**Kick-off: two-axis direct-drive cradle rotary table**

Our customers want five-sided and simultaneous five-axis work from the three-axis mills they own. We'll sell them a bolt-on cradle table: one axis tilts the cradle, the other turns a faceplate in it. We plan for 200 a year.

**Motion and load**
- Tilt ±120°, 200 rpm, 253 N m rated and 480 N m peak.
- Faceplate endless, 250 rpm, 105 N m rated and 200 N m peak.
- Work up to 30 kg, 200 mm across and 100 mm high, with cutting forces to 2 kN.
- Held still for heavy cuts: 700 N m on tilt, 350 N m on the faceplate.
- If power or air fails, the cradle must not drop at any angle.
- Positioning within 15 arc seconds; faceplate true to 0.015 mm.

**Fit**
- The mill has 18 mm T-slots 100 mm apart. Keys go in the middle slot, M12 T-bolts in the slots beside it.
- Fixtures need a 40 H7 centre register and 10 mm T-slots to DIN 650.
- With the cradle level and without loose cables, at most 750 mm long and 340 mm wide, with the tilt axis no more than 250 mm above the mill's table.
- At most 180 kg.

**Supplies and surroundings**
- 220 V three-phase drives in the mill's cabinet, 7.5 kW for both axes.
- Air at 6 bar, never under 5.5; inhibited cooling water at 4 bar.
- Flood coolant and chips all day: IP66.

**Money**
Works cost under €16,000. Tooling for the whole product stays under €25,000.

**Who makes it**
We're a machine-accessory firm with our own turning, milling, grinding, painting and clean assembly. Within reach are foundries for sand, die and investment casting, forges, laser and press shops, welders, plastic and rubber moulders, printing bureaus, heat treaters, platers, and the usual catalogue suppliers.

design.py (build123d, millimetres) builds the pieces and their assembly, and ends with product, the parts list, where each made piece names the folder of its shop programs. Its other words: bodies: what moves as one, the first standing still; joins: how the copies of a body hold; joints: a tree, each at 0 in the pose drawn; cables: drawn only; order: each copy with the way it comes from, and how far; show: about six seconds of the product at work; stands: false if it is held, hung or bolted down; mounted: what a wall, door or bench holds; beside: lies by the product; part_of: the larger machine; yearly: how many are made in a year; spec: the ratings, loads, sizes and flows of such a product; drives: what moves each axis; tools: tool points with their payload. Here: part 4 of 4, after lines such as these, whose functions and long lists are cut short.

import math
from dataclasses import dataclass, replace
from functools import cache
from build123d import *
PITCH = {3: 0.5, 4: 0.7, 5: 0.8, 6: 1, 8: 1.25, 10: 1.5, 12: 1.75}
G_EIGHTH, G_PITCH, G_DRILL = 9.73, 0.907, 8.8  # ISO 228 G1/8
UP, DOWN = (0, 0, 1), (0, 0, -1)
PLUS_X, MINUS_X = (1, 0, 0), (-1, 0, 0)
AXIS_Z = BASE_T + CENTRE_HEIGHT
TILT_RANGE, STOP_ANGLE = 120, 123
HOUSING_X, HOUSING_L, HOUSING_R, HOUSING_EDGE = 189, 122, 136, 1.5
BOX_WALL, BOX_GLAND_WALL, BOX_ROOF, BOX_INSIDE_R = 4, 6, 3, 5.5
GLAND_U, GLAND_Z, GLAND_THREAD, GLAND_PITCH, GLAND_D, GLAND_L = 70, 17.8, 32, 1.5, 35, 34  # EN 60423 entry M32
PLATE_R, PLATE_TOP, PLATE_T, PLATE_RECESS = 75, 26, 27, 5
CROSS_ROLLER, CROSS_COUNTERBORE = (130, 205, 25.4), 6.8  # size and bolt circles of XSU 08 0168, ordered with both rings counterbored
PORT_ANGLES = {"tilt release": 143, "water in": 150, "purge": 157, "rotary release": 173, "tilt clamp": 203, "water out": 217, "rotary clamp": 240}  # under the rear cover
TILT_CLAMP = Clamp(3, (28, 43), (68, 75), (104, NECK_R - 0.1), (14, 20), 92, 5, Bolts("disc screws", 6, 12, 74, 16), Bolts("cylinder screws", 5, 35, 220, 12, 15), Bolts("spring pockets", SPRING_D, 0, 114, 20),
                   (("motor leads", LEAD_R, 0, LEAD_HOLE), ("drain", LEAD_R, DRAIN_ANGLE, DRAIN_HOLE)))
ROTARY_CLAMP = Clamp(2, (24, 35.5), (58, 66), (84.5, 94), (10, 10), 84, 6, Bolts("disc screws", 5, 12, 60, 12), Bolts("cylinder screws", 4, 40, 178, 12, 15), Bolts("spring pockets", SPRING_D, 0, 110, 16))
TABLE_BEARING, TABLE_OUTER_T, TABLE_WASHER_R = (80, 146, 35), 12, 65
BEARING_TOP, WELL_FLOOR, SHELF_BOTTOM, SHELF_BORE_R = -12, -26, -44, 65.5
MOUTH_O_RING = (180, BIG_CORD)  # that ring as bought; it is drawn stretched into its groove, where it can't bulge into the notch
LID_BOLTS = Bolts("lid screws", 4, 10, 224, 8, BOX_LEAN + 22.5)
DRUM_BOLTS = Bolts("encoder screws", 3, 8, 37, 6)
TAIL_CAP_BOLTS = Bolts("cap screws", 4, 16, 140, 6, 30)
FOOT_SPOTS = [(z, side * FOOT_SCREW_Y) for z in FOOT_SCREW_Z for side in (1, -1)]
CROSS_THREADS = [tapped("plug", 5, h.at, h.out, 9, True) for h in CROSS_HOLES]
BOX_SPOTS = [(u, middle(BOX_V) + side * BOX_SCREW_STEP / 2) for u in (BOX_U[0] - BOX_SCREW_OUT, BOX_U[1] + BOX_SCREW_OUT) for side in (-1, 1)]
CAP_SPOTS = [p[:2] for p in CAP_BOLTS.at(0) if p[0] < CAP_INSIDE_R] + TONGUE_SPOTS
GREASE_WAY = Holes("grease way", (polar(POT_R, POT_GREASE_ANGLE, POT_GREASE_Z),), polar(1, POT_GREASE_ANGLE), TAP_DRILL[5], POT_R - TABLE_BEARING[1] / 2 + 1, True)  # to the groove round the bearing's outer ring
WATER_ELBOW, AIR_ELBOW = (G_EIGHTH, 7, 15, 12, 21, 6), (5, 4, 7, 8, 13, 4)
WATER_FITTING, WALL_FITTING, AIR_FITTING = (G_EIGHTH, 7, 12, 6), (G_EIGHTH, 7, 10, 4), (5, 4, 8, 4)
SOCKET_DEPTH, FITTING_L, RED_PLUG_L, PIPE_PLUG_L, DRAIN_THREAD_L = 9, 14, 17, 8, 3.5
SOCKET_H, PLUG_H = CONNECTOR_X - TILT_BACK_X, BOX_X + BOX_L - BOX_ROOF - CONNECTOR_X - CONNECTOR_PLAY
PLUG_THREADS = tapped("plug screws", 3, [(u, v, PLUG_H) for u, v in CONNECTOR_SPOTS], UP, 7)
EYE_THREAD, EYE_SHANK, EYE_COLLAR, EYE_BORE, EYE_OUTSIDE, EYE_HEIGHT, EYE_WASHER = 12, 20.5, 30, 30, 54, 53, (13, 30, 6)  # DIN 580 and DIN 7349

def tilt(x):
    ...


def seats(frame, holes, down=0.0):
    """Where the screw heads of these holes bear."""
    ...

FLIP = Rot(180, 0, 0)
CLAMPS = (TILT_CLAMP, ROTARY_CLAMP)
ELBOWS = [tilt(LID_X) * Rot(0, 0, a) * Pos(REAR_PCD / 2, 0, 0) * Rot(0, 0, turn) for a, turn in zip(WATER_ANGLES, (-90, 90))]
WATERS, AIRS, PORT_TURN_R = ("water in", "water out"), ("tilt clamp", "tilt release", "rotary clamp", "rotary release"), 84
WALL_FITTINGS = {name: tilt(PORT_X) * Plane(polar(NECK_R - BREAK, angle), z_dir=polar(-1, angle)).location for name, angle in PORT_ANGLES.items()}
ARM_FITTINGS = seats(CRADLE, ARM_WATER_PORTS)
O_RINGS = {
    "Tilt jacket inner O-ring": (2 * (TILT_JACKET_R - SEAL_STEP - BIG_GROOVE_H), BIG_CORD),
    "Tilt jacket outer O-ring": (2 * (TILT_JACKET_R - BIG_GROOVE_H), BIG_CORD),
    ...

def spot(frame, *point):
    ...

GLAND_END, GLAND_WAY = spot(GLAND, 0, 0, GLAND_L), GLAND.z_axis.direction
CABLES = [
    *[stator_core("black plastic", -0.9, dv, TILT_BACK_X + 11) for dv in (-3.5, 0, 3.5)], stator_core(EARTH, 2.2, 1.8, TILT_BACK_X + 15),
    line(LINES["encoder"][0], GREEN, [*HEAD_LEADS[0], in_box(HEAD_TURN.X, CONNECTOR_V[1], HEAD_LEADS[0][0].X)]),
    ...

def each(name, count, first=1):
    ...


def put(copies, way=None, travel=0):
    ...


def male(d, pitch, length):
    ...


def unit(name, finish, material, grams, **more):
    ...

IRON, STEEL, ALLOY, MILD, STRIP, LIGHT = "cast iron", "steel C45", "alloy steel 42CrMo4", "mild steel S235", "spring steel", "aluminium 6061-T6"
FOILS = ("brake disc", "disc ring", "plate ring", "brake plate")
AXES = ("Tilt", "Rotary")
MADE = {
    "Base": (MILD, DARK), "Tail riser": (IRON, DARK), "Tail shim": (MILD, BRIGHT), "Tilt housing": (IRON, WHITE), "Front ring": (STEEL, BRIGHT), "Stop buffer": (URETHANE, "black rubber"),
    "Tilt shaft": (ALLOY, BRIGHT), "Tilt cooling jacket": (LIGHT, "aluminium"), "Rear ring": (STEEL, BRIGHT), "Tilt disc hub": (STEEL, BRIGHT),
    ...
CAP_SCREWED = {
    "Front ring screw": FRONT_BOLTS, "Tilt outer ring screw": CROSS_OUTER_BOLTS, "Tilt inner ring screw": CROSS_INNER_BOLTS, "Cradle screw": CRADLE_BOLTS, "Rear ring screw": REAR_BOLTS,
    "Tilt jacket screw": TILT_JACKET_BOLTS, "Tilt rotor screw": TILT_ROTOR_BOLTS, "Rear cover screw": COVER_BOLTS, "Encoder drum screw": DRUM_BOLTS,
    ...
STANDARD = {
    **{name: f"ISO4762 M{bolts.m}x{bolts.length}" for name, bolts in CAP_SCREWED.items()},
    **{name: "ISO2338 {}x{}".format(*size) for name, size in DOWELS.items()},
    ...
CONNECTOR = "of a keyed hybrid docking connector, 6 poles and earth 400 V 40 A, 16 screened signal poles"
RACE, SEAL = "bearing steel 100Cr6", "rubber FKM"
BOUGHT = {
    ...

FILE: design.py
    "Water fitting": unit("push-in straight fitting R1/8 for 6 mm tube, with inside hexagon", "nickel", "brass C360", 11, threads=male(G_EIGHTH, G_PITCH, WATER_FITTING[1])),
    "Wall air fitting": unit("push-in straight fitting R1/8 for 4 mm tube, with inside hexagon", "nickel", "brass C360", 9, threads=male(G_EIGHTH, G_PITCH, WALL_FITTING[1])),
    "Air elbow": unit("push-in elbow fitting M5 for 4 mm tube", "white plastic", "acetal (POM)", 4, threads=male(5, PITCH[5], AIR_ELBOW[1])),
    "Air fitting": unit("push-in straight fitting M5 for 4 mm tube, with inside hexagon", "nickel", "brass C360", 4, threads=male(5, PITCH[5], AIR_FITTING[1])),
    "Blanking plug": unit("blanking plug for 6 mm push-in fittings", "#d8352c plastic", "PP", 1),
    **dict.fromkeys(("Arm plug", "Port plug"), unit("hexagon socket pipe plug R1/8, DIN 906", "brass", "brass C360", 4, threads=male(G_EIGHTH, G_PITCH, PIPE_PLUG_L))),
    "Drain valve": unit("breather drain valve G1/8, IP66", "nickel", "brass C360", 5, threads=male(G_EIGHTH, G_PITCH, DRAIN_THREAD_L)),
    "Cable gland": unit("conduit cable gland M32 x 1.5 with a four-hole seal for 10, 8, 5 and 5 mm, IP68", "nickel", "brass C360", 130, threads=male(GLAND_THREAD, GLAND_PITCH, BOX_GLAND_WALL)),
    "Cable bush": unit("split multi-hole cable insert for a 40 mm bore", "black rubber", "rubber NBR", 20),
    "Guide bush": unit("split multi-hole cable insert for a 25 mm bore", "black rubber", "rubber NBR", 7),
    "Connector socket": unit("socket " + CONNECTOR, "grey plastic", "PC", 45),
    "Connector plug": unit("plug " + CONNECTOR, "grey plastic", "PC", 50, threads=[{"male": False, "d": 3, "pitch": PITCH[3], "from": p, "to": (*p[:2], PLUG_H - PLUG_THREADS.depth)} for p in PLUG_THREADS.at]),
    "Eyebolt": unit("lifting eyebolt M12, DIN 580", "zinc steel", STEEL, 170, threads=male(EYE_THREAD, PITCH[EYE_THREAD], EYE_SHANK)),
    "Eyebolt washer": unit("heavy washer for M12, {} x {} x {}, DIN 7349".format(*EYE_WASHER), "zinc steel", MILD, 27),
    "Earth lug": unit("crimp ring terminal M5, 1 to 2.5 mm2, tinned, DIN 46234", "tin", "copper", 1),
    "Earth lock washer": unit("serrated lock washer M5, DIN 6798 A", "zinc steel", STRIP, 0.3),
    "Conduit ferrule": unit("end ferrule for 27 mm braided conduit, with multi-hole grommet", "nickel", "brass C360", 45),
    "Power plug": unit("M23 power plug, 6 poles, keyed, 630 V 30 A", "nickel", "zinc", 110),
    "Encoder plug": unit("M17 signal plug, 12 poles, keyed", "nickel", "zinc", 45),
}


def screws(name):
    return each(name, CAP_SCREWED[name])


SPRINGS = (each("Clamp spring", TILT_CLAMP.springs), each("Clamp spring", ROTARY_CLAMP.springs, TILT_CLAMP.springs.count + 1))
SPARES = [*each("Eyebolt", 2), *each("Eyebolt washer", 2)]


def share(name, count, k):
    """The copies of a piece that axis k has, 0 for tilt and 1 for rotary."""
    return each(name, count, count * k + 1)


def foils(k, *names):
    return [copy for name in names for copy in each(f"{AXES[k]} {name}", CLAMPS[k].discs)]


def turning(k):
    """What turns with the hub of axis k."""
    axis = AXES[k]
    return [f"{axis} rotor-1", f"{axis} disc hub-1", *screws(f"{axis} rotor screw"), f"Hub dowel-{k + 1}", f"Disc dowel-{k + 1}", f"{axis} disc shim-1", *foils(k, "brake disc", "disc ring"),
            *screws(f"{axis} disc screw with thread lock"), f"Encoder drum-{k + 1}", *share("Encoder drum screw", DRUM_BOLTS.count, k)]


def earth(k):
    return [f"{name}-{k}" for name in ("Earth lock washer", "Earth lug", "Earth screw")]


def clamp_steps(k, away, lip_seal, plate, plate_seal, *more):
    """The pack is stacked on its pilot and dowels; cylinder, piston and springs are caged on the bench, and go on as one."""
    axis, toward = AXES[k], [-v for v in away]
    return [
        put(f"{axis} disc shim-1", away, 50), *[put(f"{axis} {name}-{n + 1}", away, 50) for n in range(CLAMPS[k].discs) for name in FOILS], put(screws(f"{axis} disc screw with thread lock"), away, 60),
        {"group": f"{axis} clamp", "steps": [
            put(f"{axis} brake cylinder-1"), put(lip_seal, toward, 10),
            {"group": f"{axis} piston", "steps": [put(f"{axis} brake piston-1"), put(f"{axis} piston O-ring-1", away, 15), put(f"Piston bore O-ring-{k + 1}", away, 15)]},
            put(f"@{axis} piston", away, 25), put(SPRINGS[k], away, 25), put(plate_seal, away, 10),
            {"group": f"{axis} end plate", "steps": [put(plate), put(f"Piston pin-{k + 1}", toward, 15)]},
            put(f"@{axis} end plate", away, 20), put(share("Cage screw", 3, k), away, 25), *more]},
        put(f"@{axis} clamp", away, 45),
    ]


def encoder_steps(k, away):
    """The drum is set true on the turning axis before its head goes on."""
    return [
        put(f"Encoder drum-{k + 1}", away, 45), put(share("Encoder drum screw", DRUM_BOLTS.count, k), away, 45),
        put(f"Encoder read head-{k + 1}", away, 45), put(share("Read head screw", 2, k), away, 45),
    ]


def way_of(place):
    return [round(v, 4) for v in place.z_axis.direction]


# The lines of C, 1.2 m long, are laid before the cradle's cover goes on, coiled in the shaft before its hub goes on, and ended before the lid closes; the order lists only their ends
ORDER = [
    {"group": "base", "steps": [put("Base-1"), put(each("Base dowel", 4), UP, 20), put("Tail riser-1", UP, 20), put(each("Riser screw", 4), DOWN, 45)]},
    put("@base"), put("Tilt housing-1", UP, 20),
    *[{"put": [copy], "path": [[0, 0, 47], [0, math.copysign(40, y), 0]]} for copy, (_, y) in zip(each("Foot screw", 4), FOOT_SPOTS)],
    *[put(f"Cross hole plug-{k + 1}", way_of(seats(tilt(0), hole)[0]), 15) for k, hole in enumerate(CROSS_THREADS)],
    {"group": "tilt output", "steps": [
        put("Tilt shaft-1"), put(["Tilt bearing inner ring-1", "Tilt bearing outer ring-1"], MINUS_X, 50), put(screws("Tilt inner ring screw"), MINUS_X, 50),
        {"group": "front ring", "steps": [put("Front ring-1"), put("Tilt shaft seal-1", PLUS_X, 25), put("Front ring O-ring-1", PLUS_X, 15)]},
        put("@front ring", MINUS_X, 35), put(screws("Tilt outer ring screw"), PLUS_X, 120), put("Tilt grease plug-1", MINUS_X, 25),
        put(each("Stop buffer", 2), MINUS_X, 15), put("Cradle dowel-1", MINUS_X, 20), put("Hub dowel-1", PLUS_X, 20)]},
    put("@tilt output", MINUS_X, 150), put(screws("Front ring screw"), MINUS_X, 30),
    {"group": "cradle", "steps": [
        put("Cradle-1"), *[{"put": [copy], "path": [[7.5, 0, 0], [0, 0, -130]]} for copy in each("Water fitting", 2)], put(each("Arm plug", 2), PLUS_X, 20),
        put("Rotary grease plug-1", list(GREASE_WAY.out), 15), put("Shaft nose O-ring-1", PLUS_X, 10), put("Tail nose O-ring-1", MINUS_X, 10),
        {"group": "spindle", "steps": [
            put("Rotary spindle-1"), put(["Table bearing inner ring-1", "Table bearing outer ring-1"], UP, 60), put(screws("Table inner ring screw"), UP, 55), put("Faceplate dowel-1", UP, 20), put("Hub dowel-2", DOWN, 20)]},
        put("@spindle", UP, 200), put(screws("Table outer ring screw"), UP, 45), put("Rotary rotor-1", DOWN, 100),
        {"group": "rotary hub", "steps": [put("Rotary disc hub-1"), put("Hub O-ring-1", UP, 15), put("Disc dowel-2", DOWN, 40)]},
        put("@rotary hub", DOWN, 55), put(screws("Rotary rotor screw"), DOWN, 55),
        {"group": "rotary stator", "steps": [
            put("Rotary cooling jacket-1"), put("Rotary stator-1", DOWN, 100), put("Rotary jacket inner O-ring-1", UP, 15), put("Rotary jacket outer O-ring-1", DOWN, 25),
            put("Jacket dowel-2", UP, 15), put(share("Cylinder dowel", 2, 1), DOWN, 15)]},
        put("@rotary stator", DOWN, 145), put(screws("Rotary jacket screw"), UP, 45), put("Rotary brake seat-1", DOWN, 45),
        *clamp_steps(1, DOWN, "Rotary lip O-ring-1", "Brake end plate-1", "End plate O-ring-1", put("Air elbow-3", DOWN, 15), put("Air fitting-1", PLUS_X, 15)),
        put(screws("Cylinder screw"), DOWN, 55), *encoder_steps(1, DOWN), *[put(copy, DOWN, 45) for copy in earth(2)],
        put("Cover gasket-1", DOWN, 45), put("Cradle cover-1", DOWN, 45), put(each("Cradle cover screw", len(CAP_SPOTS)), DOWN, 55), put("Drain valve-2", DOWN, 10),
        {"group": "top ring", "steps": [put("Top ring-1"), put("Spindle seal-1", UP, 15), put("Top ring O-ring-1", DOWN, 15)]},
        put("@top ring", UP, 35), put(screws("Top ring screw"), UP, 25), put("Faceplate-1", UP, 25), put(screws("Faceplate screw"), UP, 40)]},
    {"put": ["@cradle"], "path": [[-14, 0, 0], [0, 0, 320]]}, put(screws("Cradle screw"), PLUS_X, 175), put("Cable bush-1", PLUS_X, 160),
    put("Tilt rotor-1", PLUS_X, 115), put("Tilt disc hub-1", PLUS_X, 25), put(screws("Tilt rotor screw"), PLUS_X, 40), put("Disc dowel-1", PLUS_X, 40),
    {"group": "tilt stator", "steps": [
        put("Tilt cooling jacket-1"), put("Tilt stator-1", PLUS_X, 125), put("Tilt jacket inner O-ring-1", MINUS_X, 15), put("Tilt jacket outer O-ring-1", PLUS_X, 30), put("Jacket dowel-1", PLUS_X, 20),
        put("Rear ring O-ring-1", PLUS_X, 25), put("Rear ring-1", PLUS_X, 25), put(screws("Tilt jacket screw"), PLUS_X, 30), put(share("Cylinder dowel", 2, 0), PLUS_X, 20), put(each("Port O-ring", 2), MINUS_X, 10)]},
    put("@tilt stator", PLUS_X, 170), put(screws("Rear ring screw"), PLUS_X, 40),
    *clamp_steps(0, PLUS_X, "Cylinder lip O-ring-1", "Tilt end plate-1", ["Tilt end plate O-ring-1", "Port O-ring-7"], put(each("Air elbow", 2), PLUS_X, 15)),
    put(screws("Tilt cylinder screw"), PLUS_X, 50), *encoder_steps(0, PLUS_X), *[put(copy, PLUS_X, 45) for copy in earth(1)],
    {"group": "guide", "steps": [put("Cable guide-1"), put("Guide bush-1", MINUS_X, 20)]},
    put("@guide", PLUS_X, 60), put(screws("Guide screw"), PLUS_X, 25), put("Connector socket-1", PLUS_X, 20), put(each("Connector screw", 2), PLUS_X, 45),
    {"group": "blue ring", "steps": [put("Clamp housing ring-1"), put(["Rear cover O-ring-1", *each("Port O-ring", 2, 3)], MINUS_X, 10), put("Rear cover O-ring-2", PLUS_X, 10)]},
    put("@blue ring", PLUS_X, 80),
    {"group": "rear cover", "steps": [
        put("Rear cover-1"), put(each("Port O-ring", 2, 5), MINUS_X, 10), put("Drain valve-1", DOWN, 10),
        *[put(copy, way_of(WALL_FITTINGS[name]), 20) for name, copy in zip(WATERS + AIRS, each("Water fitting", 2, 3) + each("Wall air fitting", len(AIRS)))],
        *[put(copy, way_of(WALL_FITTINGS[name] * FLIP), 15) for name, copy in zip(PORT_ANGLES, each("Port plug", len(PORT_ANGLES)))]]},
    put("@rear cover", PLUS_X, 60), put(screws("Rear cover screw"), PLUS_X, 80), put(each("Water elbow", 2), PLUS_X, 15),
    {"group": "lid", "steps": [put("Rear lid-1"), put("Rear lid O-ring-1", MINUS_X, 10)]},
    put("@lid", PLUS_X, 20), put(each("Lid screw", LID_BOLTS), PLUS_X, 20),
    *[put(f"Blanking plug-{k + 1}", way_of(place * Rot(0, 90, 0)), 15) for k, place in enumerate(ELBOWS)],
    {"group": "box", "steps": [put("Terminal box-1"), put("Cable gland-1", list(GLAND_WAY), 15), put("Connector plug-1", MINUS_X, 40), put(each("Connector screw", 2, 3), PLUS_X, 15)]},
    put("Box gasket-1", PLUS_X, 15), put("@box", PLUS_X, 30), put(each("Box screw", len(BOX_SPOTS)), PLUS_X, 45),
    put("Tail shim-1", UP, 15),
    {"group": "tail", "steps": [
        put("Tail housing-1"), *[put([f"Tail bearing outer ring-{k}", f"Tail bearing inner ring-{k}"], PLUS_X, 40) for k in (2, 1)], put("Tail ring O-ring-1", PLUS_X, 20),
        {"group": "tail ring", "steps": [put("Tail seal ring-1"), put("Spindle seal-2", PLUS_X, 15)]},
        put("@tail ring", PLUS_X, 20), put(screws("Tail ring screw"), PLUS_X, 25), put("Tail spindle-1", PLUS_X, 40)]},
    put("@tail", MINUS_X, 60), put("Tail retainer-1", MINUS_X, 20), put(screws("Tail spindle screw"), MINUS_X, 65),
    put(each("Tail washer", 4), UP, 10), put(each("Tail foot screw", 4), UP, 35),
    {"group": "tail cap", "steps": [put("Tail cap-1"), put("Tail cap O-ring-1", PLUS_X, 10)]},
    put("@tail cap", MINUS_X, 15), put(each("Tail cap screw", TAIL_CAP_BOLTS), MINUS_X, 25),
    put(["Conduit ferrule-1", *each("Power plug", 2), *each("Encoder plug", 2), *SPARES], UP, 40),
]

product = {
    "name": "Two-axis direct-drive cradle rotary table",
    "yearly": 200,
    "pieces": {
        **{name: {"folder": name.lower().replace(" ", "_"), "material": material, "finish": finish} for name, (material, finish) in MADE.items()},
        **{name: {"bought": kind} for name, kind in STANDARD.items()},
        **{name: {"bought": STANDARD[name], "finish": "nickel"} for name in ("Faceplate screw", "Top ring screw", "Tail ring screw", "Box screw")},
        **{name: {"bought": "ORING {:g}x{:g}".format(*size), "material": SEAL} for name, size in O_RINGS.items()},
        "Rotary jacket outer O-ring": {"bought": "ORING {:g}x{:g}".format(*MOUTH_O_RING), "material": SEAL},
        **BOUGHT,
    },
    # Both clamps are drawn released. Each piston strokes 1.1 at most, and counts here as one body with its cylinder
    "bodies": {
        "frame": ["Base-1"],
        "cradle": [
            "Cradle-1", "Cable bush-1", *earth(2), "Tilt shaft-1", "Tilt bearing inner ring-1", *screws("Tilt inner ring screw"), "Shaft nose O-ring-1", "Cradle dowel-1", *screws("Cradle screw"), *turning(0),
            "Tail nose O-ring-1", "Tail spindle-1", "Tail retainer-1", *screws("Tail spindle screw"), *each("Tail bearing inner ring", 2), *each("Water fitting", 2), *each("Arm plug", 2), "Rotary grease plug-1",
            "Table bearing outer ring-1", *screws("Table outer ring screw"), "Rotary stator-1", "Rotary cooling jacket-1", "Rotary jacket inner O-ring-1", "Rotary jacket outer O-ring-1", *screws("Rotary jacket screw"),
            "Jacket dowel-2", *share("Cylinder dowel", 2, 1), "Rotary brake seat-1", *foils(1, "plate ring", "brake plate"), "Rotary brake cylinder-1", "Rotary lip O-ring-1", "Rotary brake piston-1",
            "Rotary piston O-ring-1", "Piston bore O-ring-2", *SPRINGS[1], "Brake end plate-1", "Piston pin-2", "End plate O-ring-1", *share("Cage screw", 3, 1), *screws("Cylinder screw"), "Air elbow-3", "Air fitting-1",
            "Encoder read head-2", *share("Read head screw", 2, 1), "Cover gasket-1", "Cradle cover-1", *each("Cradle cover screw", len(CAP_SPOTS)), "Drain valve-2",
            "Top ring-1", "Top ring O-ring-1", *screws("Top ring screw"), "Spindle seal-1",
        ],
        "table": ["Faceplate-1", *screws("Faceplate screw"), "Faceplate dowel-1", "Rotary spindle-1", "Table bearing inner ring-1", *screws("Table inner ring screw"), "Hub O-ring-1", *turning(1)],
    },
    "joins": [
        ["Tilt stator-1", "Tilt cooling jacket-1", "glue"], ["Rotary stator-1", "Rotary cooling jacket-1", "glue"],
        ["Tilt shaft seal-1", "Front ring-1", "press"], ["Spindle seal-1", "Top ring-1", "press"], ["Spindle seal-2", "Tail seal ring-1", "press"],
        ["Cradle dowel-1", "Tilt shaft-1", "press"], ["Faceplate dowel-1", "Rotary spindle-1", "press"],  # dowels and pins are m6 in H7, a light drive fit, and the next piece shuts them in
        *[[copy, "Base-1", "press"] for copy in each("Base dowel", 4)], ["Hub dowel-1", "Tilt shaft-1", "press"], ["Hub dowel-2", "Rotary spindle-1", "press"],
        *[[f"{name} dowel-{k + 1}", f"{axis} {piece}-1", "press"] for k, axis in enumerate(AXES) for name, piece in (("Jacket", "cooling jacket"), ("Disc", "disc hub"))],
        *[[copy, seat, "press"] for k, seat in enumerate(("Rear ring-1", "Rotary cooling jacket-1")) for copy in share("Cylinder dowel", 2, k)],
        *[[copy, "Front ring-1", "glue"] for copy in each("Stop buffer", 2)], ["Cable bush-1", "Tilt shaft-1", "press"], ["Guide bush-1", "Cable guide-1", "press"],
        ["Piston pin-1", "Tilt end plate-1", "press"], ["Piston pin-2", "Brake end plate-1", "press"],
        *[[f"Blanking plug-{k}", f"Water elbow-{k}", "press"] for k in (1, 2)],  # shipping plugs, which the elbows' collets grip until the chiller's tubes go in
    ],
    "joints": [
        {"name": "tilt", "type": "hinge", "on": "frame", "moves": "cradle", "at": [HOUSING_X + CROSS_ROLLER[2] / 2, 0, AXIS_Z], "axis": PLUS_X, "range": [-TILT_RANGE, TILT_RANGE]},  # the controller's limits; the dog meets the buffers just beyond them
        {"name": "rotary", "type": "hinge", "on": "cradle", "moves": "table", "at": [0, 0, AXIS_Z + BEARING_TOP - TABLE_BEARING[2] / 2], "axis": UP},
    ],
    "drives": [
        {"joint": "tilt", "by": ["Tilt stator-1", "Tilt rotor-1"], "rated": 253, "peak": 480, "speed": 1200, "brake": True},
        {"joint": "rotary", "by": ["Rotary stator-1", "Rotary rotor-1"], "rated": 105, "peak": 200, "speed": 1500, "brake": True},
    ],
    "tools": [{"on": "Faceplate-1", "at": [0, 0, AXIS_Z + PLATE_TOP], "payload_kg": 30}],
    "cables": CABLES,
    "order": ORDER,
    "show": [
        {"move": {"tilt": 45, "rotary": 90}, "seconds": 1}, {"move": {"tilt": 90, "rotary": 360}, "seconds": 1.2}, {"move": {"tilt": -110, "rotary": 540}, "seconds": 2},
        {"move": {"tilt": -30, "rotary": 900}, "seconds": 1.2}, {"move": {"tilt": 0, "rotary": 1080}, "seconds": 0.8},
    ],
    "stands": False,
    "mounted": ["Base-1"],
    "beside": SPARES,
    "part_of": "machining centre",
    "spec": {
        "grams": 150000, "volts": 220, "watts": 7500, "ip": 66,
        "flows": [{"of": "water", "bar": 4, "in": list(spot(a, 0, 0, 1)), "out": list(spot(b, 0, 0, 1)), "bore": 3} for a, b in (ELBOWS, ARM_FITTINGS)],
    },
}
